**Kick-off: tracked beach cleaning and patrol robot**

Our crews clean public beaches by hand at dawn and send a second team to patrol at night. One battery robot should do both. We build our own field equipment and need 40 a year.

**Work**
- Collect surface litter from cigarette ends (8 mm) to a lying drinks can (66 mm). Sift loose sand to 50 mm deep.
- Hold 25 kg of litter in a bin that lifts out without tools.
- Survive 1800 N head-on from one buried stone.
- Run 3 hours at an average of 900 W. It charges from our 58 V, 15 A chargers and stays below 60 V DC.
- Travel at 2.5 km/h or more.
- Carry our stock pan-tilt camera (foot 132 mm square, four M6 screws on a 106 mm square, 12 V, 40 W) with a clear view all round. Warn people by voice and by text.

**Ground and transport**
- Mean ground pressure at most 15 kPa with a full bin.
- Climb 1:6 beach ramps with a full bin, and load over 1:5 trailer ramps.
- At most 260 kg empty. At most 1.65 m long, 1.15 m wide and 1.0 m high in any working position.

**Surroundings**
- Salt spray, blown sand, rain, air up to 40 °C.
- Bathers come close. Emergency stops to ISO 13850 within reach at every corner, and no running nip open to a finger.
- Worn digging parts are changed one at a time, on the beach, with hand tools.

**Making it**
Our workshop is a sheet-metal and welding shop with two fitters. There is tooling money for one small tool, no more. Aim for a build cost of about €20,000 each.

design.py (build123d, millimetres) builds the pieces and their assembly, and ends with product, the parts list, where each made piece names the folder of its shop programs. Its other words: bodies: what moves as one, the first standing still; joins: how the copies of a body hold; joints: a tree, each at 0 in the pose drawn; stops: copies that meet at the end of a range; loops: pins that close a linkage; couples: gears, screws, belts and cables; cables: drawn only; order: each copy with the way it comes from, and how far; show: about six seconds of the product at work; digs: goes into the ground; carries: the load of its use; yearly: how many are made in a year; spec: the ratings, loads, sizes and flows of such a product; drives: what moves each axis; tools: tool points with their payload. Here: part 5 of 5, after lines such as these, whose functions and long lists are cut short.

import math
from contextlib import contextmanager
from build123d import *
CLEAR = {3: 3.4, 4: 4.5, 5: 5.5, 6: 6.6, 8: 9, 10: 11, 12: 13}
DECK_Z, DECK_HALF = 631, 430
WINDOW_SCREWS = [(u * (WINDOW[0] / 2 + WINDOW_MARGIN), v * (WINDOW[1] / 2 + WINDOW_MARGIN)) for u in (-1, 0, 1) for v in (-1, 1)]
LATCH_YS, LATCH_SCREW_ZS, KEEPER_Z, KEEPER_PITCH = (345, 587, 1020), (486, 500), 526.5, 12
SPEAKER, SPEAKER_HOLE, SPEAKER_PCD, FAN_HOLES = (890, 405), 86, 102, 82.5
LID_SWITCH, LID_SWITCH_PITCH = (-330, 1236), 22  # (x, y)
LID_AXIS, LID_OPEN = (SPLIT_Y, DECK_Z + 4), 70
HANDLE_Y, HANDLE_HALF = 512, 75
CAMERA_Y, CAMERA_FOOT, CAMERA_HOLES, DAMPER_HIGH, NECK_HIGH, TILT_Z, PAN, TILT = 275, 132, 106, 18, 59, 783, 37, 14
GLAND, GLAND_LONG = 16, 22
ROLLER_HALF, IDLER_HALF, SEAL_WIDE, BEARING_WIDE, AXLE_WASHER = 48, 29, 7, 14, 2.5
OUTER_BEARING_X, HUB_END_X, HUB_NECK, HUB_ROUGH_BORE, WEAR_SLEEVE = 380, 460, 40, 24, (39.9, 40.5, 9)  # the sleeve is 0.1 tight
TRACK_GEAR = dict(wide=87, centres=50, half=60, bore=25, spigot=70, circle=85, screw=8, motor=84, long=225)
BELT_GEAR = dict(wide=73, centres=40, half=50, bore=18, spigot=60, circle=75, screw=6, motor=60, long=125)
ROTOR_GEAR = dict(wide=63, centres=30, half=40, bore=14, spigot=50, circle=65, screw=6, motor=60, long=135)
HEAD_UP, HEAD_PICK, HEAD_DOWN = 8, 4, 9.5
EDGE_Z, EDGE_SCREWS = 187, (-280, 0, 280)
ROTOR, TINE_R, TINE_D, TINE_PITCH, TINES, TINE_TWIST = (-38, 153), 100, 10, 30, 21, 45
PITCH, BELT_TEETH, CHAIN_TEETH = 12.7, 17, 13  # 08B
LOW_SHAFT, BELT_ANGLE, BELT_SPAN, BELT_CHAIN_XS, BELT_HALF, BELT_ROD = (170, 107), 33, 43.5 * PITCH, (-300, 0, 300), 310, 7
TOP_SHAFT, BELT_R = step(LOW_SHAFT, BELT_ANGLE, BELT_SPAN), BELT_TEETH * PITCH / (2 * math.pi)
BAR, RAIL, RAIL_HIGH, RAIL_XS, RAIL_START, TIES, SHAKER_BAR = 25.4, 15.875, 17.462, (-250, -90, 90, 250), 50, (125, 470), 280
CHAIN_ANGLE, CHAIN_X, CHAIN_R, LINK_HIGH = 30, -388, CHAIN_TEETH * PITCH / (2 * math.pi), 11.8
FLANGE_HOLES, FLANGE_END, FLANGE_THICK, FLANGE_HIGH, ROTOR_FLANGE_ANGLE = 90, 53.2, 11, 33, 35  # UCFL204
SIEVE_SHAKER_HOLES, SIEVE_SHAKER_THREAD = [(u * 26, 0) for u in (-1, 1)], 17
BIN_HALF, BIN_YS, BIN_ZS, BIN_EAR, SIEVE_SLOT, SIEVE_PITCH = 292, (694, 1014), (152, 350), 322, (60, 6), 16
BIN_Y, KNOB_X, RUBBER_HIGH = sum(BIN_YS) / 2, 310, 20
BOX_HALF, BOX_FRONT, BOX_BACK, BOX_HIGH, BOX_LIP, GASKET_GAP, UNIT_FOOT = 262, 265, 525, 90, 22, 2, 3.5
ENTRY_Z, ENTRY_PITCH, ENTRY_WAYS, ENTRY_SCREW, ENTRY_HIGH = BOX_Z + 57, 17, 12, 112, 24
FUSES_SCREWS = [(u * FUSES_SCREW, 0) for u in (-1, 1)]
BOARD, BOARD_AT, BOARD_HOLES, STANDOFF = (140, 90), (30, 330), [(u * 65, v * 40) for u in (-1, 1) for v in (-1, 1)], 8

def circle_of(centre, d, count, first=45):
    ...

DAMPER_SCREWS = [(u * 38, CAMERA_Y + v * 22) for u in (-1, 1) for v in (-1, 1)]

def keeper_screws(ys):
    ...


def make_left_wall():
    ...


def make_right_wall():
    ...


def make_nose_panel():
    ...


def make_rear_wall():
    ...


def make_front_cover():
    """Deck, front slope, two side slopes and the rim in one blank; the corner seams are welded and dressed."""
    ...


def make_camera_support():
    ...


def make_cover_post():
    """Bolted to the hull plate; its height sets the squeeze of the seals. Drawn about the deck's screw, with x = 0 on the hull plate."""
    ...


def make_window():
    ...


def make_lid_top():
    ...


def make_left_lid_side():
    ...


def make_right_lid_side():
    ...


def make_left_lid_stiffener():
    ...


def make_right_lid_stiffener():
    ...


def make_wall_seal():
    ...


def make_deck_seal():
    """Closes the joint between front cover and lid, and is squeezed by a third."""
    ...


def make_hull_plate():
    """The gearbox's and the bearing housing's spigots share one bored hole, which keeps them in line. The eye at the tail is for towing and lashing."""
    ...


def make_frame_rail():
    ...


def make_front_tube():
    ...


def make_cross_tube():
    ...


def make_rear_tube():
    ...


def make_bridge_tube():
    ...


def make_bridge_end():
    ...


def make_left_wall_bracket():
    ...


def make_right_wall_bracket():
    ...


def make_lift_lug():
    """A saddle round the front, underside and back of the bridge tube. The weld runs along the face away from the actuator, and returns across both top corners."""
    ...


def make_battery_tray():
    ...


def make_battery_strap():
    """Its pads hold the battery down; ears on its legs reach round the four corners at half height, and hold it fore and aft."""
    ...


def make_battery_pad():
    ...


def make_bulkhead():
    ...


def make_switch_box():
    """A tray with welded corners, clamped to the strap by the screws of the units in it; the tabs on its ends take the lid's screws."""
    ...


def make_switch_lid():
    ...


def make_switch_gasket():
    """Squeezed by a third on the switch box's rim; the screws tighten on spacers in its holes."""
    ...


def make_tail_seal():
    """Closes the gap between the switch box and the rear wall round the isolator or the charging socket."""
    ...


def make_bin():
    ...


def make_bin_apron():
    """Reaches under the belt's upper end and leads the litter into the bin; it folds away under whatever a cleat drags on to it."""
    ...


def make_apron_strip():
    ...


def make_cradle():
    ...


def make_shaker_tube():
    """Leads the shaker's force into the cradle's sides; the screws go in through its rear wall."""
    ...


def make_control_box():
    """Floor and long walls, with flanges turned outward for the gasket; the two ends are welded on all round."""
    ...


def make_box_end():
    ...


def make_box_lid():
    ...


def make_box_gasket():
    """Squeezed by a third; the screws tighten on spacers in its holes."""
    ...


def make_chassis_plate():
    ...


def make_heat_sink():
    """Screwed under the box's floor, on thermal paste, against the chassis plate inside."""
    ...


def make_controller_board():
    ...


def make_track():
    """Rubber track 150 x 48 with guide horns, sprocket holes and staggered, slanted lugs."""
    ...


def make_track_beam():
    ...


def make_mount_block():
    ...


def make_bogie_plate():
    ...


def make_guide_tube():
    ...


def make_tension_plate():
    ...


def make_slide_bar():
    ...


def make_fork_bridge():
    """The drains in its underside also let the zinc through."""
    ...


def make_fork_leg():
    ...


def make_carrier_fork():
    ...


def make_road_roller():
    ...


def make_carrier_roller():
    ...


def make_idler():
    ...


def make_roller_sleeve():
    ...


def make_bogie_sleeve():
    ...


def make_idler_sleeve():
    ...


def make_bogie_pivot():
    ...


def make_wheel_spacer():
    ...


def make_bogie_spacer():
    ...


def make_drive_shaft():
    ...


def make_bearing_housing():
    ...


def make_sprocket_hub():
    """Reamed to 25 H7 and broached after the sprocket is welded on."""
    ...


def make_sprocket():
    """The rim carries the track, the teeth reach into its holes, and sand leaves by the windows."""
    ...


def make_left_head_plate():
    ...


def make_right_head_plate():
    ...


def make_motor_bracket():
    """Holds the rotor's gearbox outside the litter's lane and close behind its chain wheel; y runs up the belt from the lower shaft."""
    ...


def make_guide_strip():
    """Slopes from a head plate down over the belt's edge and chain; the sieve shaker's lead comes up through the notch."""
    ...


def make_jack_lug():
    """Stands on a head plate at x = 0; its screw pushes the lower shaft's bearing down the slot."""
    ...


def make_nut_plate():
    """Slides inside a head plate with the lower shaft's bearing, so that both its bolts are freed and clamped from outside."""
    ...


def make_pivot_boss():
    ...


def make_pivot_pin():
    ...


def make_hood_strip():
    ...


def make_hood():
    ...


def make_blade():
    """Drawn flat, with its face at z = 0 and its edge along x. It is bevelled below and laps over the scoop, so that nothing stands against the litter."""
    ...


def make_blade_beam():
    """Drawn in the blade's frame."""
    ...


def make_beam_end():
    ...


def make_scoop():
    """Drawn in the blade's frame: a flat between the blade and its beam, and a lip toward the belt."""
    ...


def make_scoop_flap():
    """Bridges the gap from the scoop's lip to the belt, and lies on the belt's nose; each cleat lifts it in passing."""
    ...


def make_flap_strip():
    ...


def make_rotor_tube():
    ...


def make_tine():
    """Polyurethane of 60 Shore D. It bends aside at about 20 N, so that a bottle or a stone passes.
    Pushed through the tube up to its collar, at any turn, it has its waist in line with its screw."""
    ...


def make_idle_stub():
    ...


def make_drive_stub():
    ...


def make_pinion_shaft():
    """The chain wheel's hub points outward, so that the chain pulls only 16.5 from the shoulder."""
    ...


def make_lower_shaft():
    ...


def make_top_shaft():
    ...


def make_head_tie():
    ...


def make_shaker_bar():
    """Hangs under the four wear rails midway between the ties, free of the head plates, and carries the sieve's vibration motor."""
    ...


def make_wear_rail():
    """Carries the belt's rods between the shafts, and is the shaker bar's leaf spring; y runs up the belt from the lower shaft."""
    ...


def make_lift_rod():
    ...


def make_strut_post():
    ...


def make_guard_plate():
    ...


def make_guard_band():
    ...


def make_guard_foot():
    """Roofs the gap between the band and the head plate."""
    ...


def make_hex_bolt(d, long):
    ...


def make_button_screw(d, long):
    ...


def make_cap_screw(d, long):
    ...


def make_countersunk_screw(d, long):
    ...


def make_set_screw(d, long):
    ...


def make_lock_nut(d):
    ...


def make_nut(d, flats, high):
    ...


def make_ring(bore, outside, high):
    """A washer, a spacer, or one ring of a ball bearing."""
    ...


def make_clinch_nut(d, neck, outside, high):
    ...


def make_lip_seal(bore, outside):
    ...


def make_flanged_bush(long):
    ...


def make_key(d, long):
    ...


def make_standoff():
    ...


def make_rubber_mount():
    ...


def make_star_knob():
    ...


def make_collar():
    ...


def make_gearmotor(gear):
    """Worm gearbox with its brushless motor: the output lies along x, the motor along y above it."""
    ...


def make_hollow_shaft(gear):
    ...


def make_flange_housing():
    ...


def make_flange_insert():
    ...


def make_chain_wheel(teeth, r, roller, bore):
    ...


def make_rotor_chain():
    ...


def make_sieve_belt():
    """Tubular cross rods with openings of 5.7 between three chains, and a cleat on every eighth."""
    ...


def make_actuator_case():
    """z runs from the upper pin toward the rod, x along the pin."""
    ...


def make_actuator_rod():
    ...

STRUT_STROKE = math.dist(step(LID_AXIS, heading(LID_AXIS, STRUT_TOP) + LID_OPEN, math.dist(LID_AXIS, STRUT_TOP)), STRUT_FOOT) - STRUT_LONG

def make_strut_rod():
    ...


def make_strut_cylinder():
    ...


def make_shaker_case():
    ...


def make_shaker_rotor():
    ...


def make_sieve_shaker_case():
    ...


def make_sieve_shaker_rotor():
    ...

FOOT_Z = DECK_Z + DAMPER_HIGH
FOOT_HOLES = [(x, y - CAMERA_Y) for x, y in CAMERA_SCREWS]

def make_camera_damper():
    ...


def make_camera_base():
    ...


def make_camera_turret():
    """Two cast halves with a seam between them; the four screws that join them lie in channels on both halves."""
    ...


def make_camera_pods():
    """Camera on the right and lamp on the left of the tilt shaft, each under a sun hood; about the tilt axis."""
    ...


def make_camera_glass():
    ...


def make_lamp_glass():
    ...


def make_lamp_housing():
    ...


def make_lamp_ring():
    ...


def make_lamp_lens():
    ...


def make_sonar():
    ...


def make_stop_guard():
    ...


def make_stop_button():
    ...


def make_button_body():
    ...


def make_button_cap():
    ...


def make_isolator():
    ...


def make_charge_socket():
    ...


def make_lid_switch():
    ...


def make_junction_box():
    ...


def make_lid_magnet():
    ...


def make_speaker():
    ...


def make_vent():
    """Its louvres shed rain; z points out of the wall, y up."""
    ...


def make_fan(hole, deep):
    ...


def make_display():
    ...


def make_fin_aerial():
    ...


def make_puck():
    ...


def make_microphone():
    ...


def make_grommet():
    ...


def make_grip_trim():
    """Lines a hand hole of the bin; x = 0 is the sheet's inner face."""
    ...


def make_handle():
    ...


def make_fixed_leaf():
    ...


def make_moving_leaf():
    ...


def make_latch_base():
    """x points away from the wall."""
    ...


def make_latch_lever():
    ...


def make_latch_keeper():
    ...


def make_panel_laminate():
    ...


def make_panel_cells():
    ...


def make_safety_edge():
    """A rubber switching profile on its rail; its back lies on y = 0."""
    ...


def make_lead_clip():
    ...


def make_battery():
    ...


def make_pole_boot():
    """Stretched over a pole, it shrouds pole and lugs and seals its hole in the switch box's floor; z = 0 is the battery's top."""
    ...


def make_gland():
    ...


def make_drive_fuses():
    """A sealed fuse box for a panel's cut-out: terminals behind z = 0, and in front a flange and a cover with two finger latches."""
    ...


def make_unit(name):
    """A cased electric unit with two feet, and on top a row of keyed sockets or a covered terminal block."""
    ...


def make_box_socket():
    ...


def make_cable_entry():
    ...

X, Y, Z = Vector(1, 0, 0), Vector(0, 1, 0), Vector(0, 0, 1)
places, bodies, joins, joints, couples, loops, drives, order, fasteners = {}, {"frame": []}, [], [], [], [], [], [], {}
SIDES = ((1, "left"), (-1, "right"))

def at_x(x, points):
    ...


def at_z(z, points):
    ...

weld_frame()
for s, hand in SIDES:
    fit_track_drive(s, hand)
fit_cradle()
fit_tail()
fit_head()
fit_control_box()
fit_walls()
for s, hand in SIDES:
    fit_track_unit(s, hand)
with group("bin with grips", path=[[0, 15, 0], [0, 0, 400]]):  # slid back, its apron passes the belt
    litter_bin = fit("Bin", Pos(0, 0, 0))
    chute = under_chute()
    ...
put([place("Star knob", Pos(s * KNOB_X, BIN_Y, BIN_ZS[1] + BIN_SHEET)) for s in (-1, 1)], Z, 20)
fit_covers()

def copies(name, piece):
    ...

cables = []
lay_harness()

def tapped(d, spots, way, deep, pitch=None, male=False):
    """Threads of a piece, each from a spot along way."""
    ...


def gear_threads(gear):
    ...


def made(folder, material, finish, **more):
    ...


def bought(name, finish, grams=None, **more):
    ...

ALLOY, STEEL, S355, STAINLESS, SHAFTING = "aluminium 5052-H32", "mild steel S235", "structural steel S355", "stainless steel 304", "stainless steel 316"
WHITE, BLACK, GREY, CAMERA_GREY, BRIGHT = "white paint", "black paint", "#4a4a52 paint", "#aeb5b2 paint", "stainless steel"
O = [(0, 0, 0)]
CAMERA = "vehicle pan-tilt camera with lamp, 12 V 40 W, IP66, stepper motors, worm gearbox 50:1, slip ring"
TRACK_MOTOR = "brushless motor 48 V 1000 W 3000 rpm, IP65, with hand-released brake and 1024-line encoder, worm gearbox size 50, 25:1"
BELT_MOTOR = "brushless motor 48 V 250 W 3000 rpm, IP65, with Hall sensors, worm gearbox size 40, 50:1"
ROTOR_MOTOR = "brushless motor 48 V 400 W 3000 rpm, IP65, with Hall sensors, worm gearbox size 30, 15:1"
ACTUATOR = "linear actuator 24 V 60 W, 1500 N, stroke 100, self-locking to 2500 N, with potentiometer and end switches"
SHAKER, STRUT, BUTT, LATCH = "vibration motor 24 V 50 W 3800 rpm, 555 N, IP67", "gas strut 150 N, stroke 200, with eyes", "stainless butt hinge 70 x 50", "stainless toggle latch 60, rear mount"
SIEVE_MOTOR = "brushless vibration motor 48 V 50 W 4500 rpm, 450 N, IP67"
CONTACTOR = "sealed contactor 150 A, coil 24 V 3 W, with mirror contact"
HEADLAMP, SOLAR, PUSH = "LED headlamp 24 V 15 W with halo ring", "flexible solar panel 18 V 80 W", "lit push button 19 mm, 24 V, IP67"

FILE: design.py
if __name__ == "__main__":
    assembly = Compound(children=[
        *copies("Hull plate", make_hull_plate()),  # Hull plate
        *copies("Front tube", make_front_tube()),  # Front tube
        *copies("Cross tube", make_cross_tube()),  # Cross tube
        *copies("Rear tube", make_rear_tube()),  # Rear tube
        *copies("Battery tray", make_battery_tray()),  # Battery tray
        *copies("Clinch nut M6", make_clinch_nut(6, 8.7, 11, 4)),  # Clinch nut M6
        *copies("Frame rail", make_frame_rail()),  # Frame rail
        *copies("Left wall bracket", make_left_wall_bracket()),  # Left wall bracket
        *copies("Right wall bracket", make_right_wall_bracket()),  # Right wall bracket
        *copies("Track gearmotor", make_gearmotor(TRACK_GEAR)),  # Track gearmotor
        *copies("Track gear output", make_hollow_shaft(TRACK_GEAR)),  # Track gear output
        *copies("Drive shaft", make_drive_shaft()),  # Drive shaft
        *copies("Key 8x7x50", make_key(25, 50)),  # Key 8x7x50
        *copies("End washer 8", make_ring(9, 34, 3)),  # End washer 8
        *copies("Hex bolt M8x20", make_hex_bolt(8, 20)),  # Hex bolt M8x20
        *copies("Bearing housing", make_bearing_housing()),  # Bearing housing
        *copies("Cap screw M8x25", make_cap_screw(8, 25)),  # Cap screw M8x25
        *copies("Bearing 6205 outer", make_ring(34.2, 52, 15)),  # Bearing 6205 outer
        *copies("Bearing 6205 inner", make_ring(25, 33.6, 15)),  # Bearing 6205 inner
        *copies("Seal 40x52", make_lip_seal(HUB_NECK, 52)),  # Seal 40x52
        *copies("Sprocket hub", make_sprocket_hub()),  # Sprocket hub
        *copies("Sprocket", make_sprocket()),  # Sprocket
        *copies("Wear sleeve", make_ring(*WEAR_SLEEVE)),  # Wear sleeve

        *copies("Hub washer", make_ring(17, 40, 6)),  # Hub washer
        *copies("Lock nut M16", make_lock_nut(16)),  # Lock nut M16
        *copies("Rubber mount", make_rubber_mount()),  # Rubber mount
        *copies("Cap screw M6x8", make_cap_screw(6, 8)),  # Cap screw M6x8
        *copies("Cradle", make_cradle()),  # Cradle
        *copies("Shaker tube", make_shaker_tube()),  # Shaker tube
        *copies("Shaker case", make_shaker_case()),  # Shaker case
        *copies("Shaker rotor", make_shaker_rotor()),  # Shaker rotor
        *copies("Cap screw M5x20", make_cap_screw(5, 20)),  # Cap screw M5x20
        *copies("Lock nut M5", make_lock_nut(5)),  # Lock nut M5
        *copies("Button screw M6x8", make_button_screw(6, 8)),  # Button screw M6x8
        *copies("Rear wall", make_rear_wall()),  # Rear wall
        *copies("Stop guard", make_stop_guard()),  # Stop guard
        *copies("Stop button", make_stop_button()),  # Stop button
        *copies("Panel nut M22", make_nut(22, 27, 5)),  # Panel nut M22
        *copies("Isolator", make_isolator()),  # Isolator
        *copies("Charge socket", make_charge_socket()),  # Charge socket
        *copies("Lid switch", make_lid_switch()),  # Lid switch
        *copies("Button screw M4x10", make_button_screw(4, 10)),  # Button screw M4x10
        *copies("Button screw M6x12", make_button_screw(6, 12)),  # Button screw M6x12
        *copies("Lock nut M6", make_lock_nut(6)),  # Lock nut M6
        *copies("Battery", make_battery()),  # Battery
        *copies("Battery strap", make_battery_strap()),  # Battery strap
        *copies("Clinch nut M4", make_clinch_nut(4, 5.4, 7.9, 2)),  # Clinch nut M4
        *copies("Battery pad", make_battery_pad()),  # Battery pad
        *copies("Switch box", make_switch_box()),  # Switch box
        *copies("Gland", make_gland()),  # Gland
        *copies("Gland nut", make_nut(GLAND, 22, 5)),  # Gland nut
        *copies("Tail seal", make_tail_seal()),  # Tail seal
        *copies("Pole boot", make_pole_boot()),  # Pole boot
        *copies("Switch lid", make_switch_lid()),  # Switch lid
        *copies("Switch gasket", make_switch_gasket()),  # Switch gasket
        *copies("Charge fuse", make_unit("Charge fuse")),  # Charge fuse
        *copies("Main fuse", make_unit("Main fuse")),  # Main fuse
        *copies("Cap screw M4x12", make_cap_screw(4, 12)),  # Cap screw M4x12
        *copies("Branch fuse", make_unit("Branch fuse")),  # Branch fuse
        *copies("First contactor", make_unit("First contactor")),  # First contactor
        *copies("Second contactor", make_unit("Second contactor")),  # Second contactor
        *copies("Solar charger", make_unit("Solar charger")),  # Solar charger
        *copies("Hex bolt M6x12", make_hex_bolt(6, 12)),  # Hex bolt M6x12
        *copies("Bulkhead", make_bulkhead()),  # Bulkhead
        *copies("Hex bolt M5x8", make_hex_bolt(5, 8)),  # Hex bolt M5x8
        *copies("Left head plate", make_left_head_plate()),  # Left head plate
        *copies("Pivot boss", make_pivot_boss()),  # Pivot boss
        *copies("Hood strip", make_hood_strip()),  # Hood strip
        *copies("Guide strip", make_guide_strip()),  # Guide strip
        *copies("Jack lug", make_jack_lug()),  # Jack lug
        *copies("Nut plate", make_nut_plate()),  # Nut plate
        *copies("Jam nut M8", make_nut(8, 13, 4)),  # Jam nut M8
        *copies("Hex bolt M8x40", make_hex_bolt(8, 40)),  # Hex bolt M8x40
        *copies("Pivot bush", make_flanged_bush(20)),  # Pivot bush
        *copies("Flange bearing", make_flange_housing()),  # Flange bearing
        *copies("Flange bearing insert", make_flange_insert()),  # Flange bearing insert
        *copies("Hex bolt M10x30", make_hex_bolt(10, 30)),  # Hex bolt M10x30
        *copies("Lock nut M10", make_lock_nut(10)),  # Lock nut M10
        *copies("Belt gearmotor", make_gearmotor(BELT_GEAR)),  # Belt gearmotor
        *copies("Belt gear output", make_hollow_shaft(BELT_GEAR)),  # Belt gear output
        *copies("Hex bolt M6x16", make_hex_bolt(6, 16)),  # Hex bolt M6x16
        *copies("Head tie", make_head_tie()),  # Head tie
        *copies("Wear rail", make_wear_rail()),  # Wear rail
        *copies("Shaker bar", make_shaker_bar()),  # Shaker bar
        *copies("Sieve shaker case", make_sieve_shaker_case()),  # Sieve shaker case
        *copies("Sieve shaker rotor", make_sieve_shaker_rotor()),  # Sieve shaker rotor
        *copies("Countersunk screw M5x30", make_countersunk_screw(5, 30)),  # Countersunk screw M5x30
        *copies("Lower shaft", make_lower_shaft()),  # Lower shaft
        *copies("Inch key", make_key(BAR, 22)),  # Inch key
        *copies("Belt wheel", make_chain_wheel(BELT_TEETH, BELT_R, BELT_ROD, BAR)),  # Belt wheel
        *copies("Set screw M6x8", make_set_screw(6, 8)),  # Set screw M6x8
        *copies("Top shaft", make_top_shaft()),  # Top shaft
        *copies("Key 6x6x40", make_key(18, 40)),  # Key 6x6x40
        *copies("Sieve belt", make_sieve_belt()),  # Sieve belt
        *copies("Rotor tube", make_rotor_tube()),  # Rotor tube
        *copies("Drive stub", make_drive_stub()),  # Drive stub
        *copies("Idle stub", make_idle_stub()),  # Idle stub
        *copies("Tine", make_tine()),  # Tine
        *copies("Cap screw M4x45", make_cap_screw(4, 45)),  # Cap screw M4x45
        *copies("Blade beam", make_blade_beam()),  # Blade beam
        *copies("Beam end", make_beam_end()),  # Beam end
        *copies("Hex bolt M8x16", make_hex_bolt(8, 16)),  # Hex bolt M8x16
        *copies("Scoop", make_scoop()),  # Scoop
        *copies("Blade", make_blade()),  # Blade
        *copies("Countersunk screw M5x50", make_countersunk_screw(5, 50)),  # Countersunk screw M5x50
        *copies("Scoop flap", make_scoop_flap()),  # Scoop flap
        *copies("Flap strip", make_flap_strip()),  # Flap strip
        *copies("Button screw M5x8", make_button_screw(5, 8)),  # Button screw M5x8
        *copies("Lift rod", make_lift_rod()),  # Lift rod
        *copies("Collar", make_collar()),  # Collar
        *copies("Set screw M6x6", make_set_screw(6, 6)),  # Set screw M6x6
        *copies("Actuator case", make_actuator_case()),  # Actuator case
        *copies("Actuator rod", make_actuator_rod()),  # Actuator rod
        *copies("Right head plate", make_right_head_plate()),  # Right head plate
        *copies("Motor bracket", make_motor_bracket()),  # Motor bracket
        *copies("Rotor gearmotor", make_gearmotor(ROTOR_GEAR)),  # Rotor gearmotor
        *copies("Rotor gear output", make_hollow_shaft(ROTOR_GEAR)),  # Rotor gear output
        *copies("Pinion shaft", make_pinion_shaft()),  # Pinion shaft
        *copies("Key 5x5x36", make_key(14, 36)),  # Key 5x5x36
        *copies("End washer 5", make_ring(5.5, 18, 2)),  # End washer 5
        *copies("Button screw M5x12", make_button_screw(5, 12)),  # Button screw M5x12
        *copies("Hex bolt M10x25", make_hex_bolt(10, 25)),  # Hex bolt M10x25
        *copies("Button screw M6x16", make_button_screw(6, 16)),  # Button screw M6x16
        *copies("Set screw M5x5", make_set_screw(5, 5)),  # Set screw M5x5
        *copies("End washer 6", make_ring(6.6, 22, 2)),  # End washer 6
        *copies("Key 6x6x22", make_key(20, 22)),  # Key 6x6x22
        *copies("Chain wheel", make_chain_wheel(CHAIN_TEETH, CHAIN_R, 8.5, 20)),  # Chain wheel
        *copies("Rotor chain", make_rotor_chain()),  # Rotor chain
        *copies("Guard band", make_guard_band()),  # Guard band
        *copies("Guard plate", make_guard_plate()),  # Guard plate
        *copies("Guard foot", make_guard_foot()),  # Guard foot
        *copies("Hood", make_hood()),  # Hood
        *copies("Safety edge", make_safety_edge()),  # Safety edge
        *copies("Lead clip", make_lead_clip()),  # Lead clip
        *copies("Button screw M4x8", make_button_screw(4, 8)),  # Button screw M4x8
        *copies("Pivot pin", make_pivot_pin()),  # Pivot pin
        *copies("Cap screw M5x10", make_cap_screw(5, 10)),  # Cap screw M5x10
        *copies("Bridge tube", make_bridge_tube()),  # Bridge tube
        *copies("Bridge end", make_bridge_end()),  # Bridge end
        *copies("Lift lug", make_lift_lug()),  # Lift lug
        *copies("Hex bolt M10x16", make_hex_bolt(10, 16)),  # Hex bolt M10x16
        *copies("Hex bolt M10x45", make_hex_bolt(10, 45)),  # Hex bolt M10x45
        *copies("Control box", make_control_box()),  # Control box
        *copies("Box end", make_box_end()),  # Box end
        *copies("Heat sink", make_heat_sink()),  # Heat sink
        *copies("Sink fan", make_fan(CLEAR[4], 25)),  # Sink fan
        *copies("Cap screw M4x30", make_cap_screw(4, 30)),  # Cap screw M4x30
        *copies("Box socket", make_box_socket()),  # Box socket
        *copies("Cable entry", make_cable_entry()),  # Cable entry
        *copies("Chassis plate", make_chassis_plate()),  # Chassis plate
        *copies("Navigation computer", make_unit("Navigation computer")),  # Navigation computer
        *copies("Cap screw M4x8", make_cap_screw(4, 8)),  # Cap screw M4x8
        *copies("Router", make_unit("Router")),  # Router
        *copies("Safety relay", make_unit("Safety relay")),  # Safety relay
        *copies("Drive fuses", make_drive_fuses()),  # Drive fuses
        *copies("Sieve driver", make_unit("Sieve driver")),  # Sieve driver
        *copies("Track driver", make_unit("Track driver")),  # Track driver
        *copies("Rotor driver", make_unit("Rotor driver")),  # Rotor driver
        *copies("Belt driver", make_unit("Belt driver")),  # Belt driver
        *copies("Converter 24 V", make_unit("Converter 24 V")),  # Converter 24 V
        *copies("Converter 12 V", make_unit("Converter 12 V")),  # Converter 12 V
        *copies("Standoff", make_standoff()),  # Standoff
        *copies("Controller board", make_controller_board()),  # Controller board
        *copies("Button screw M3x6", make_button_screw(3, 6)),  # Button screw M3x6
        *copies("Lid spacer", make_ring(4.3, 8, GASKET_GAP)),  # Lid spacer
        *copies("Box lid", make_box_lid()),  # Box lid
        *copies("Box gasket", make_box_gasket()),  # Box gasket
        *copies("Left wall", make_left_wall()),  # Left wall
        *copies("Lamp housing", make_lamp_housing()),  # Lamp housing
        *copies("Lamp ring", make_lamp_ring()),  # Lamp ring
        *copies("Lamp lens", make_lamp_lens()),  # Lamp lens
        *copies("Lamp nut", make_ring(100, 112, 8)),  # Lamp nut
        *copies("Sonar", make_sonar()),  # Sonar
        *copies("Panel nut M30", make_nut(30, 36, 5)),  # Panel nut M30
        *copies("Speaker", make_speaker()),  # Speaker
        *copies("Latch base", make_latch_base()),  # Latch base
        *copies("Latch lever", make_latch_lever()),  # Latch lever
        *copies("Button screw M4x6", make_button_screw(4, 6)),  # Button screw M4x6
        *copies("Wall seal", make_wall_seal()),  # Wall seal
        *copies("Button screw M6x10", make_button_screw(6, 10)),  # Button screw M6x10
        *copies("Right wall", make_right_wall()),  # Right wall
        *copies("Vent", make_vent()),  # Vent
        *copies("Fan", make_fan(4, 12)),  # Fan
        *copies("Nose panel", make_nose_panel()),  # Nose panel
        *copies("Button body", make_button_body()),  # Button body
        *copies("Power lamp", make_button_cap()),  # Power lamp
        *copies("Panel nut M19", make_nut(19, 22, 4)),  # Panel nut M19
        *copies("Raise button", make_button_cap()),  # Raise button
        *copies("Lower button", make_button_cap()),  # Lower button
        *copies("Reset button", make_button_cap()),  # Reset button
        *copies("Track beam", make_track_beam()),  # Track beam
        *copies("Mount block", make_mount_block()),  # Mount block
        *copies("Guide tube", make_guide_tube()),  # Guide tube
        *copies("Tension plate", make_tension_plate()),  # Tension plate
        *copies("Carrier fork", make_carrier_fork()),  # Carrier fork
        *copies("Fork bridge", make_fork_bridge()),  # Fork bridge
        *copies("Slide bar", make_slide_bar()),  # Slide bar
        *copies("Fork leg", make_fork_leg()),  # Fork leg
        *copies("Idler", make_idler()),  # Idler
        *copies("Bearing 6204 outer", make_ring(29.2, 47, 14)),  # Bearing 6204 outer
        *copies("Bearing 6204 inner", make_ring(20, 28.6, 14)),  # Bearing 6204 inner
        *copies("Idler sleeve", make_idler_sleeve()),  # Idler sleeve
        *copies("Wheel spacer", make_wheel_spacer()),  # Wheel spacer
        *copies("Seal 25x47", make_lip_seal(25, 47)),  # Seal 25x47
        *copies("Hex bolt M12x90", make_hex_bolt(12, 90)),  # Hex bolt M12x90
        *copies("Lock nut M12", make_lock_nut(12)),  # Lock nut M12
        *copies("Washer M12", make_ring(13, 24, AXLE_WASHER)),  # Washer M12
        *copies("Jam nut M16", make_nut(16, 24, 8)),  # Jam nut M16
        *copies("Hex bolt M16x70", make_hex_bolt(16, 70)),  # Hex bolt M16x70
        *copies("Carrier roller", make_carrier_roller()),  # Carrier roller
        *copies("Roller sleeve", make_roller_sleeve()),  # Roller sleeve
        *copies("Hex bolt M12x130", make_hex_bolt(12, 130)),  # Hex bolt M12x130
        *copies("Road roller", make_road_roller()),  # Road roller
        *copies("Bogie bush", make_flanged_bush(5)),  # Bogie bush
        *copies("Bogie pivot", make_bogie_pivot()),  # Bogie pivot
        *copies("Bogie plate", make_bogie_plate()),  # Bogie plate
        *copies("Hex bolt M12x140", make_hex_bolt(12, 140)),  # Hex bolt M12x140
        *copies("Bogie sleeve", make_bogie_sleeve()),  # Bogie sleeve
        *copies("Bogie spacer", make_bogie_spacer()),  # Bogie spacer
        *copies("Hex bolt M12x25", make_hex_bolt(12, 25)),  # Hex bolt M12x25
        *copies("Track", make_track()),  # Track
        *copies("Bin", make_bin()),  # Bin
        *copies("Bin apron", make_bin_apron()),  # Bin apron
        *copies("Apron strip", make_apron_strip()),  # Apron strip
        *copies("Grip trim", make_grip_trim()),  # Grip trim
        *copies("Star knob", make_star_knob()),  # Star knob
        *copies("Front cover", make_front_cover()),  # Front cover
        *copies("Camera support", make_camera_support()),  # Camera support
        *copies("Cover post", make_cover_post()),  # Cover post
        *copies("Clinch nut M5", make_clinch_nut(5, 6.4, 8.7, 2)),  # Clinch nut M5
        *copies("Deck seal", make_deck_seal()),  # Deck seal
        *copies("Window", make_window()),  # Window
        *copies("Display", make_display()),  # Display
        *copies("Button screw M3x12", make_button_screw(3, 12)),  # Button screw M3x12
        *copies("Camera damper", make_camera_damper()),  # Camera damper
        *copies("Camera base", make_camera_base()),  # Camera base
        *copies("Camera turret", make_camera_turret()),  # Camera turret
        *copies("Camera pods", make_camera_pods()),  # Camera pods
        *copies("Camera glass", make_camera_glass()),  # Camera glass
        *copies("Camera lamp glass", make_lamp_glass()),  # Camera lamp glass
        *copies("Fin aerial", make_fin_aerial()),  # Fin aerial
        *copies("Panel nut M12", make_nut(12, 17, 4)),  # Panel nut M12
        *copies("Satellite puck", make_puck()),  # Satellite puck
        *copies("Microphone", make_microphone()),  # Microphone
        *copies("Grommet", make_grommet()),  # Grommet
        *copies("Lid top", make_lid_top()),  # Lid top
        *copies("Left lid side", make_left_lid_side()),  # Left lid side
        *copies("Right lid side", make_right_lid_side()),  # Right lid side
        *copies("Left lid stiffener", make_left_lid_stiffener()),  # Left lid stiffener
        *copies("Right lid stiffener", make_right_lid_stiffener()),  # Right lid stiffener
        *copies("Button screw M4x12", make_button_screw(4, 12)),  # Button screw M4x12
        *copies("Lock nut M4", make_lock_nut(4)),  # Lock nut M4
        *copies("Panel laminate", make_panel_laminate()),  # Panel laminate
        *copies("Panel cells", make_panel_cells()),  # Panel cells
        *copies("Lid magnet", make_lid_magnet()),  # Lid magnet
        *copies("Junction box", make_junction_box()),  # Junction box
        *copies("Handle", make_handle()),  # Handle
        *copies("Button screw M3x8", make_button_screw(3, 8)),  # Button screw M3x8
        *copies("Lock nut M3", make_lock_nut(3)),  # Lock nut M3
        *copies("Fixed leaf", make_fixed_leaf()),  # Fixed leaf
        *copies("Moving leaf", make_moving_leaf()),  # Moving leaf
        *copies("Latch keeper", make_latch_keeper()),  # Latch keeper
        *copies("Button screw M3x5", make_button_screw(3, 5)),  # Button screw M3x5
        *copies("Strut rod", make_strut_rod()),  # Strut rod
        *copies("Strut cylinder", make_strut_cylinder()),  # Strut cylinder
        *copies("Strut post", make_strut_post()),  # Strut post
        *copies("Hex bolt M8x50", make_hex_bolt(8, 50)),  # Hex bolt M8x50
        *copies("Washer M8", make_ring(8.4, 16, 1.6)),  # Washer M8
        *copies("Lock nut M8", make_lock_nut(8)),  # Lock nut M8
    ])

# Supply rails:
#   51.2 V from the battery (BMS 150 A) by the 150 A fuse and the isolator, on 25 mm2; all peaks together are 134 A. Behind two contactors in series, the drive fuses:
#     100 A for the track driver (2 x 25 A, peak 2 x 45 A; 16 mm2), 25 A for the rotor driver (10 A, peak 20 A; 2.5 mm2), 15 A for the belt driver (6 A, peak 12 A; 1.5 mm2),
#     5 A for the sieve driver (1 A, peak 3 A; 0.75 mm2). Between isolator and contactors, the 15 A branch fuse for both converters (9 A; 2.5 mm2).
#     No mains comes on board, and neither pole is tied to the frame.
#   24 V, 12 A from its converter: safety relay and, by a 10 A fuse among the drive fuses, the controller board, which has resettable fuses for the leads of lamps, sonars and buttons.
#   12 V, 10 A from its converter: computer, router, camera, display, both fans.
#   The solar panel (18 V, 4.5 A) and the charging socket (58 V, 15 A) reach the battery by the solar charger, the 20 A charge fuse (2.5 mm2) and the main fuse, ahead of the isolator:
#     with the isolator off the battery charges, nothing draws on it, and the control box and all drives are dead.
# Loads and their cables:
#   track motors: track driver, a 13 mm cable (3 x 6 mm2) and a 7 mm one for brake, Hall sensors and encoder; rotor and belt motors with Hall sensors: their drivers,
#   10 mm (3 x 2.5 mm2) and 9 mm (3 x 1.5 mm2); lift actuators with potentiometers (2.5 A each): the board's H-bridges, 6 mm; bin shaker (2.1 A): its third bridge, 5 mm
#   (all three are DRV8874 on ground copper: 0.2 ohm, 6 A peak, limited to 3.2 A);
#   headlamps: its switch, 5 mm; sonars and three panel buttons: the board's inputs; camera (pan and tilt drives inside), display, loudspeaker and microphone: the computer;
#   aerials: the router; sieve shaker: the sieve driver, 5 mm.
# Stop circuit: four stop buttons, the lid switch and a plug in the charging socket open the safety relay. It drops both contactors, so that the brakes close, and cuts the supply of the board's actuator
#   and shaker outputs. It closes again only when the reset button, wired straight to it, is pressed and let go, and both mirror contacts show that the contactors had opened.
#   The safety edge has the relay's own outputs: they stop rotor and belt and bar the tracks from running forward, so that the robot can still raise its head and back off.
#   The computer stays on, and slows the robot for what the sonars and the camera see.
product = {
    "name": "Tracked beach cleaning and patrol robot",
    "yearly": 40,
    "pieces": {
        "Left wall": made("left_wall", ALLOY, WHITE),
        "Right wall": made("right_wall", ALLOY, WHITE),
        "Nose panel": made("nose_panel", ALLOY, WHITE),
        "Rear wall": made("rear_wall", ALLOY, WHITE),
        "Front cover": made("front_cover", ALLOY, WHITE),
        "Camera support": made("camera_support", ALLOY, WHITE),
        "Cover post": made("cover_post", ALLOY, WHITE),
        "Lid top": made("lid_top", ALLOY, WHITE),
        "Left lid side": made("left_lid_side", ALLOY, WHITE),
        "Right lid side": made("right_lid_side", ALLOY, WHITE),
        "Left lid stiffener": made("left_lid_stiffener", ALLOY, WHITE),
        "Right lid stiffener": made("right_lid_stiffener", ALLOY, WHITE),
        "Battery strap": made("battery_strap", ALLOY, "aluminium"),
        "Bulkhead": made("bulkhead", ALLOY, "aluminium"),
        "Switch box": made("switch_box", ALLOY, "aluminium"),
        "Switch lid": made("switch_lid", ALLOY, "aluminium"),
        "Control box": made("control_box", ALLOY, "aluminium"),
        "Box end": made("box_end", ALLOY, "aluminium"),
        "Box lid": made("box_lid", ALLOY, "aluminium"),
        "Chassis plate": made("chassis_plate", "aluminium 6061-T6", "aluminium"),
        "Heat sink": made("heat_sink", "aluminium 6061-T6", "aluminium"),
        "Head tie": made("head_tie", "aluminium 6061-T6", "aluminium"),
        "Shaker bar": made("shaker_bar", "aluminium 6061-T6", "aluminium"),
        "Window": made("window", "acrylic", "#20222e plastic"),
        "Wall seal": made("wall_seal", "foam", "black rubber"),
        "Deck seal": made("deck_seal", "foam", "black rubber"),
        "Battery pad": made("battery_pad", "foam", "black rubber"),
        "Box gasket": made("box_gasket", "foam", "black rubber"),
        "Switch gasket": made("switch_gasket", "foam", "black rubber"),
        "Tail seal": made("tail_seal", "foam", "black rubber"),
        "Scoop flap": made("scoop_flap", "rubber", "black rubber"),
        "Bin apron": made("bin_apron", "rubber", "black rubber"),
        "Frame rail": made("frame_rail", STEEL, WHITE),
        "Front tube": made("front_tube", STEEL, WHITE),
        "Cross tube": made("cross_tube", STEEL, WHITE),
        "Rear tube": made("rear_tube", STEEL, WHITE),
        "Battery tray": made("battery_tray", STEEL, WHITE),
        "Hull plate": made("hull_plate", S355, WHITE),
        "Left wall bracket": made("left_wall_bracket", S355, WHITE),
        "Right wall bracket": made("right_wall_bracket", S355, WHITE),
        "Guard plate": made("guard_plate", S355, WHITE),
        "Guard band": made("guard_band", S355, WHITE),
        "Guard foot": made("guard_foot", S355, WHITE),
        "Bridge tube": made("bridge_tube", STEEL, BLACK),
        "Bridge end": made("bridge_end", STEEL, BLACK),
        "Lift lug": made("lift_lug", STEEL, BLACK),
        "Track beam": made("track_beam", STEEL, BLACK),
        "Mount block": made("mount_block", STEEL, BLACK),
        "Guide tube": made("guide_tube", STEEL, BLACK),
        "Tension plate": made("tension_plate", STEEL, BLACK),
        "Carrier fork": made("carrier_fork", STEEL, BLACK),
        "Fork bridge": made("fork_bridge", STEEL, BLACK),
        "Slide bar": made("slide_bar", STEEL, BLACK),
        "Fork leg": made("fork_leg", STEEL, BLACK),
        "Bogie plate": made("bogie_plate", STEEL, BLACK),
        "Bearing housing": made("bearing_housing", "aluminium 6061-T6", BLACK),
        "Sprocket hub": made("sprocket_hub", "structural steel S355", BLACK),
        "Sprocket": made("sprocket", "structural steel S355", BLACK),
        "Road roller": made("road_roller", "aluminium 6061-T6", "black anodised"),
        "Carrier roller": made("carrier_roller", "aluminium 6061-T6", "black anodised"),
        "Idler": made("idler", "aluminium 6061-T6", "black anodised"),
        "Roller sleeve": made("roller_sleeve", SHAFTING, BRIGHT),
        "Bogie sleeve": made("bogie_sleeve", SHAFTING, BRIGHT),
        "Idler sleeve": made("idler_sleeve", SHAFTING, BRIGHT),
        "Bogie pivot": made("bogie_pivot", SHAFTING, BRIGHT),
        "Pivot pin": made("pivot_pin", SHAFTING, BRIGHT),
        "Lower shaft": made("lower_shaft", SHAFTING, BRIGHT),
        "Top shaft": made("top_shaft", SHAFTING, BRIGHT),
        "Strut post": made("strut_post", SHAFTING, BRIGHT),
        "Wheel spacer": made("wheel_spacer", SHAFTING, BRIGHT),
        "Bogie spacer": made("bogie_spacer", SHAFTING, BRIGHT),
        "Lift rod": made("lift_rod", "steel C45", "chrome"),
        "Drive shaft": made("drive_shaft", "alloy steel 42CrMo4", "zinc steel"),
        "Pinion shaft": made("pinion_shaft", "alloy steel 42CrMo4", "zinc steel"),
        "Left head plate": made("left_head_plate", STEEL, GREY),
        "Right head plate": made("right_head_plate", STEEL, GREY),
        "Pivot boss": made("pivot_boss", STEEL, GREY),
        "Hood strip": made("hood_strip", STEEL, GREY),
        "Guide strip": made("guide_strip", STEEL, GREY),
        "Jack lug": made("jack_lug", STEEL, GREY),
        "Motor bracket": made("motor_bracket", STEEL, GREY),
        "Hood": made("hood", STAINLESS, WHITE),
        "Blade": made("blade", STAINLESS, BRIGHT),
        "Blade beam": made("blade_beam", STAINLESS, BRIGHT),
        "Beam end": made("beam_end", STAINLESS, BRIGHT),
        "Scoop": made("scoop", STAINLESS, BRIGHT),
        "Flap strip": made("flap_strip", STAINLESS, BRIGHT),
        "Apron strip": made("apron_strip", STAINLESS, BRIGHT),
        "Nut plate": made("nut_plate", STAINLESS, BRIGHT),
        "Rotor tube": made("rotor_tube", STAINLESS, BRIGHT),
        "Tine": made("tine", "TPU", "#606268 plastic"),
        "Idle stub": made("idle_stub", STAINLESS, BRIGHT),
        "Drive stub": made("drive_stub", STAINLESS, BRIGHT),
        "Bin": made("bin", STAINLESS, BRIGHT),
        "Cradle": made("cradle", STAINLESS, BRIGHT),
        "Shaker tube": made("shaker_tube", STAINLESS, BRIGHT),
        "Wear rail": made("wear_rail", "acetal (POM)", "black plastic"),
        "Controller board": made("controller_board", "FR4", "#1f6b3a plastic"),
        "Track": bought("rubber track 150 x 48 x 43, corded", "black rubber", 5500, material="rubber"),
        "Track gearmotor": bought(TRACK_MOTOR, GREY, 8200, threads=gear_threads(TRACK_GEAR)),
        "Track gear output": bought(TRACK_MOTOR, "steel", 400),
        "Belt gearmotor": bought(BELT_MOTOR, GREY, 3400, threads=gear_threads(BELT_GEAR)),
        "Belt gear output": bought(BELT_MOTOR, "steel", 250),
        "Rotor gearmotor": bought(ROTOR_MOTOR, GREY, 2600, threads=gear_threads(ROTOR_GEAR)),
        "Rotor gear output": bought(ROTOR_MOTOR, "steel", 150),
        "Key 8x7x50": bought("parallel key DIN 6885 A 8x7x50", "steel", material="steel C45"),
        "Inch key": bought("parallel key ANSI B17.1 1/4 x 1/4 x 7/8 in, round ends", "steel", material="steel C45"),
        "Key 6x6x40": bought("parallel key DIN 6885 A 6x6x40", "steel", material="steel C45"),
        "Key 6x6x22": bought("parallel key DIN 6885 A 6x6x22", "steel", material="steel C45"),
        "Key 5x5x36": bought("parallel key DIN 6885 A 5x5x36", "steel", material="steel C45"),
        "End washer 8": bought("washer DIN 440 9 x 34 x 3", BRIGHT),
        "End washer 6": bought("washer DIN 440 6.6 x 22 x 2", BRIGHT),
        "End washer 5": bought("washer DIN 440 5.5 x 18 x 2", BRIGHT),
        "Bearing 6204 outer": bought("BEARING 6204", "steel"),
        "Bearing 6204 inner": bought("BEARING 6204", "steel"),
        "Bearing 6205 outer": bought("BEARING 6205", "steel"),
        "Bearing 6205 inner": bought("BEARING 6205", "steel"),
        "Seal 25x47": bought("lip seal 25 x 47 x 7 NBR", "black rubber", 14, material="rubber NBR"),
        "Seal 40x52": bought("lip seal 40 x 52 x 7 NBR", "black rubber", 12, material="rubber NBR"),
        "Wear sleeve": bought("thin-wall seal sleeve 40 x 40.5 x 9, stainless, hard-coated and ground", BRIGHT, 3),
        "Hub washer": bought("heavy washer DIN 7349 17 x 40 x 6", BRIGHT),
        "Lock nut M16": bought("ISO10511 M16", BRIGHT),
        "Jam nut M16": bought("ISO4035 M16", BRIGHT),
        "Jam nut M8": bought("ISO4035 M8", BRIGHT),
        "Bogie bush": bought("polymer flanged bush 20 x 23 x 6.5", "grey plastic", 3, material="acetal (POM)"),
        "Pivot bush": bought("polymer flanged bush 20 x 23 x 21.5", "grey plastic", 5, material="acetal (POM)"),
        "Rubber mount": bought("rubber mount 25 x 20, 40 Shore A, M6 both ends", "black rubber", 25, threads=tapped(6, O, Z, 8) + tapped(6, [(0, 0, RUBBER_HIGH)], -Z, 8)),
        "Star knob": bought("star knob screw M6 x 12 with locking patch", "black plastic", 18, threads=tapped(6, O, -Z, 12, male=True)),
        "Collar": bought("shaft collar 3/4 in, black", "blackened steel", 45, threads=tapped(6, [(16, 0, 6)], -X, 6.4)),
        "Standoff": bought("hex standoff M3 x 8, male and female", "brass", 2, threads=tapped(3, O, -Z, 4.5, male=True) + tapped(3, [(0, 0, STANDOFF)], -Z, 6)),
        "Flange bearing": bought("flange bearing UCFL204, triple-lip", "#4d6660 paint", 380),
        "Flange bearing insert": bought("flange bearing UCFL204, triple-lip", "steel", 90, threads=tapped(5, [(14.5, 0, FLANGE_HIGH - 4)], -X, 4.5)),
        "Belt wheel": bought("stainless sprocket, pitch 12.7, 17 teeth, bore 1 in with keyway 1/4 x 1/8 in", BRIGHT, 300, threads=tapped(6, [(-BAR / 2 - 8, 0, 14)], X, 8)),
        "Chain wheel": bought("sprocket 08B, 13 teeth, bore 20 with keyway", "blackened steel", 180, threads=tapped(6, [(-18, 0, 14)], X, 8)),
        "Rotor chain": bought("roller chain 08B, 52 links", "blackened steel", 460),
        "Sieve belt": bought("stainless chain-driven rod belt 620 wide, pitch 12.7, 104 links, tubular rods 7 x 0.5, with cleats", "#55565a paint", 8750),
        "Actuator case": bought(ACTUATOR, BLACK, 1100),
        "Actuator rod": bought(ACTUATOR, "blackened steel", 300),
        "Strut rod": bought(STRUT, "chrome", 100),
        "Strut cylinder": bought(STRUT, BLACK, 200),
        "Shaker case": bought(SHAKER, "#2a5caa paint", 1100),
        "Shaker rotor": bought(SHAKER, "steel", 400),
        "Sieve shaker case": bought(SIEVE_MOTOR, "#2a5caa paint", 800, threads=tapped(8, at_z(0, SIEVE_SHAKER_HOLES), Z, SIEVE_SHAKER_THREAD)),
        "Sieve shaker rotor": bought(SIEVE_MOTOR, "steel", 320),
        "Camera damper": bought("camera damping base 135 x 135", BLACK, 500, threads=tapped(6, at_z(FOOT_Z, FOOT_HOLES), -Z, 12) + tapped(6, [(x, y - CAMERA_Y, DECK_Z) for x, y in DAMPER_SCREWS], Z, 13)),
        "Camera base": bought(CAMERA, CAMERA_GREY, 1500),
        "Camera turret": bought(CAMERA, CAMERA_GREY, 2200),
        "Camera pods": bought(CAMERA, CAMERA_GREY, 1700),
        "Camera glass": bought(CAMERA, "#25222e plastic", 10),
        "Camera lamp glass": bought(CAMERA, "chrome", 15),
        "Lamp housing": bought(HEADLAMP, "#4a4e5a paint", 420, threads=tapped(100, O, -Z, 20, 2, True)),
        "Lamp ring": bought(HEADLAMP, "#c9ccd2 plastic", 10),
        "Lamp lens": bought(HEADLAMP, "#6b7080 plastic", 60),
        "Lamp nut": bought("lamp clamp ring M100 x 2", "black plastic", 25, threads=tapped(100, O, Z, 8, 2)),
        "Sonar": bought("ultrasonic sensor M30, 24 V, IP67", "black plastic", 60, threads=tapped(30, O, -Z, 30, 1.5, True)),
        "Panel nut M30": bought("panel nut M30 x 1.5", BRIGHT, 10, threads=tapped(30, O, Z, 5, 1.5)),
        "Panel nut M22": bought("panel nut M22 x 1", BRIGHT, 7, threads=tapped(22, O, Z, 5, 1)),
        "Panel nut M19": bought("panel nut M19 x 1", BRIGHT, 6, threads=tapped(19, O, Z, 4, 1)),
        "Panel nut M12": bought("panel nut M12 x 1", BRIGHT, 4, threads=tapped(12, O, Z, 4, 1)),
        "Stop guard": bought("stop button guard 22 mm", "yellow plastic", 12),

        "Stop button": bought("emergency stop button 22 mm, 40 mm head, 2 NC, 24 V 3 A, IP65", "#b3141e plastic", 55, threads=tapped(22, O, -Z, 14, 1, True)),
        "Button body": bought(PUSH, BRIGHT, 22, threads=tapped(19, O, -Z, 16, 1, True)),
        "Power lamp": bought(PUSH, "#e8102a plastic", 3),
        "Raise button": bought(PUSH, "#0d6b4a plastic", 3),
        "Lower button": bought(PUSH, "#164a8a plastic", 3),
        "Reset button": bought(PUSH, BRIGHT, 3),
        "Isolator": bought("marine battery isolator switch 60 V 200 A with panel gasket, IP67", "red plastic", 140, threads=tapped(22, O, -Z, 14, 1, True)),
        "Charge socket": bought("charging socket 60 V 20 A with cap and 2 NC pilot contacts that the plug opens, IP67", "black plastic", 40, threads=tapped(22, O, -Z, 14, 1, True)),
        "Lid switch": bought("magnetic safety switch, 2 contacts, 24 V 0.4 A, IP67", "red plastic", 35, threads=tapped(4, [(u * LID_SWITCH_PITCH / 2, 0, 0) for u in (-1, 1)], Z, 9)),
        "Lid magnet": bought("coded magnet 36 x 13 x 7, adhesive", "red plastic", 12),
        "Speaker": bought("marine loudspeaker 4 in, 15 W", "black plastic", 380, threads=tapped(4, at_z(0, circle_of((0, 0), SPEAKER_PCD, 4)), Z, 9)),
        "Fan": bought("fan 92 x 25, 12 V 2 W, IP68", "black plastic", 100, threads=tapped(4, at_z(0, circle_of((0, 0), FAN_HOLES * math.sqrt(2), 4)), Z, 12)),
        "Sink fan": bought("fan 92 x 25, 12 V 5 W, IP68", "black plastic", 110),
        "Vent": bought("round louvre vent 100, for a hole of 88", "white plastic", 25, material="ASA"),
        "Display": bought("LED matrix display 384 x 80, 12 V 15 W, RS-485", "black plastic", 650, threads=tapped(3, at_z(0, WINDOW_SCREWS), -Z, 10)),
        "Fin aerial": bought("shark fin aerial, cellular and radio", "#dfe5ea plastic", 110, threads=tapped(12, O, -Z, 14, 1, True)),
        "Satellite puck": bought("adhesive satellite aerial, 3 V", "black plastic", 40),
        "Microphone": bought("outdoor microphone 12 V", "black plastic", 90, threads=tapped(4, O, Z, 10)),
        "Grommet": bought("cable grommet 12 x 6", "black rubber", 3, material="rubber EPDM"),
        "Grip trim": bought("oval edge grommet 90 x 26", "black rubber", 9, material="rubber EPDM"),
        "Junction box": bought("solar panel junction box with cable gland, IP67", "black plastic", 25),
        "Lid spacer": bought("spacer 4.3 x 8 x 2", BRIGHT),
        "Handle": bought("bail handle 150 with grip", "black plastic", 50, threads=tapped(3, [(s * HANDLE_HALF, 0, 0) for s in (-1, 1)], Z, 8)),
        "Fixed leaf": bought(BUTT, BRIGHT, 50),
        "Moving leaf": bought(BUTT, BRIGHT, 45),
        "Latch base": bought(LATCH, BRIGHT, 22, threads=tapped(4, [(0, 0, z) for z in LATCH_SCREW_ZS], X, 5)),
        "Latch lever": bought(LATCH, BRIGHT, 18),
        "Latch keeper": bought("keeper for toggle latch 60, rear mount", BRIGHT, 6, threads=tapped(3, at_x(0, keeper_screws([0])), X, 3.3)),
        "Panel laminate": bought(SOLAR, "white plastic", 1300),
        "Panel cells": bought(SOLAR, "#4c5570 plastic", 400),
        "Safety edge": bought("safety edge switch 700 long on its rail, 8k2", "#2b2d36 plastic", 380, threads=tapped(4, [(x, 0, 0) for x in EDGE_SCREWS], -Y, 8)),
        "Lead clip": bought("P-clip for a lead of 8, M6 eye", "black plastic", 3),
        "Battery": bought("lithium iron phosphate battery 51.2 V 60 Ah with 150 A protection board (BMS) and thermistors, sealed case IP65", "#30343c paint", 25000),
        "Pole boot": bought("insulating terminal boot for a post of 20 and a hole of 30", "black rubber", 9, material="rubber EPDM"),
        "Gland": bought("cable gland M16 x 1.5 for leads of 4 to 10, IP68", "black plastic", 8, threads=tapped(GLAND, O, -Z, 8, 1.5, True)),
        "Gland nut": bought("gland nut M16 x 1.5", "black plastic", 2, threads=tapped(GLAND, O, Z, 5, 1.5)),
        "Cable entry": bought("split cable entry frame for leads with plugs, 12 gripping grommets, brass inserts, IP65", "black plastic", 70, threads=tapped(4, [(u * ENTRY_SCREW, 0, 0) for u in (-1, 1)], Z, 8)),
        "Box socket": bought("keyed panel socket M12, IP67", BRIGHT, 14, threads=tapped(12, O, -Z, 12, 1, True)),
        "Navigation computer": bought("fanless navigation computer 12 V 25 W with inertial sensor", BLACK, 600),
        "Router": bought("cellular router with RTK satellite and radio receivers 12 V 6 W", GREY, 220),
        "Safety relay": bought("two-channel safety relay 24 V 2 W with monitored reset, contacts 8 A, and a safety edge input with outputs of its own", "yellow plastic", 160),
        "Track driver": bought("dual brushless motor driver 48 V 2 x 50 A, CAN, with brake outputs, precharge and a safe direction input", BLACK, 850),
        "Rotor driver": bought("brushless motor driver 48 V 20 A, CAN, with safe torque off", BLACK, 280),
        "Belt driver": bought("brushless motor driver 48 V 15 A, CAN, with safe torque off", BLACK, 280),
        "Sieve driver": bought("brushless motor driver 48 V 5 A, CAN", BLACK, 70),
        "Converter 24 V": bought("DC converter 48 V to 24 V 300 W, current-limited", "aluminium", 340),
        "Converter 12 V": bought("DC converter 48 V to 12 V 120 W, each output with a self-resetting fuse", "aluminium", 280),
        "Main fuse": bought("fuse 150 A 80 V in its holder", "black plastic", 90),
        "Branch fuse": bought("fuse 15 A 80 V in its holder, with a minus bar", "black plastic", 80),
        "Charge fuse": bought("fuse 20 A 80 V in its holder", "black plastic", 60),
        "Drive fuses": bought("panel-mount fuse box 80 V with latched cover, fuses of 100, 25, 15, 10 and 5 A and a minus bar, IP67", "black plastic", 280, threads=tapped(4, at_z(0, FUSES_SCREWS), Z, 7)),
        "First contactor": bought(CONTACTOR, "black plastic", 350),
        "Second contactor": bought(CONTACTOR, "black plastic", 350),
        "Solar charger": bought("boost solar charge controller 48 V 100 W with a 15 A charger input, both inputs blocked against back feed", "#2a5caa paint", 300),
        **fasteners,
    },
    "bodies": bodies,
    "joins": joins,
    "joints": joints,
    "stops": [{"joint": f"{hand} strut slide", "at": round(STRUT_STROKE, 1), "between": [f"Strut cylinder-{k + 1}", f"Strut rod-{k + 1}"]} for k, (_, hand) in enumerate(SIDES)],
    "loops": loops,
    "couples": couples,
    "drives": drives,
    # The payload is the litter in the bin.
    "tools": [{"on": "Bin-1", "at": [0, BIN_Y, BIN_ZS[0] + 50], "payload_kg": 25}],
    "digs": ["Blade-1", "Blade beam-1", "Beam end-1", "Beam end-2", "Scoop-1", "Scoop flap-1", "Flap strip-1", "Sieve belt-1", "Left head plate-1", "Right head plate-1", "Rotor tube-1"] + [f"Tine-{k + 1}" for k in range(TINES)],
    "carries": [{"on": ["Bin-1"], "newtons": 250}],
    "cables": cables,
    "order": order,
    "show": [
        {"move": {"pan": -PAN, "tilt": 20, "head": HEAD_PICK}, "seconds": 1.5},
        {"move": {"left sprocket": 720, "right sprocket": 720, "rotor drive": 1440, "belt": -540, "sieve shaker": 3600, "shaker": 3600, "pan": -100}, "seconds": 3, "steady": True},
        {"move": {"head": 0.5 - HEAD_UP, "pan": 0, "tilt": 0, **{f"{hand} latch {k}": 75 for _, hand in SIDES for k in (2, 3)}}, "seconds": 1.5},
        {"move": {"lid": LID_OPEN}, "seconds": 1.5},
    ],
    "spec": {"size": [1010, 1460, 850], "grams": 205000, "volts": 51.2, "watts": 900, "run_hours": 3,
             "loads": [{"on": "Blade-1", "newtons": 1800, "way": [0, 1, 0]}, {"joint": "rotor", "newton_metres": 15}, {"joint": "belt", "newton_metres": 25},
                       *[{"joint": f"{hand} sprocket", "newton_metres": 62} for _, hand in SIDES]]},
}
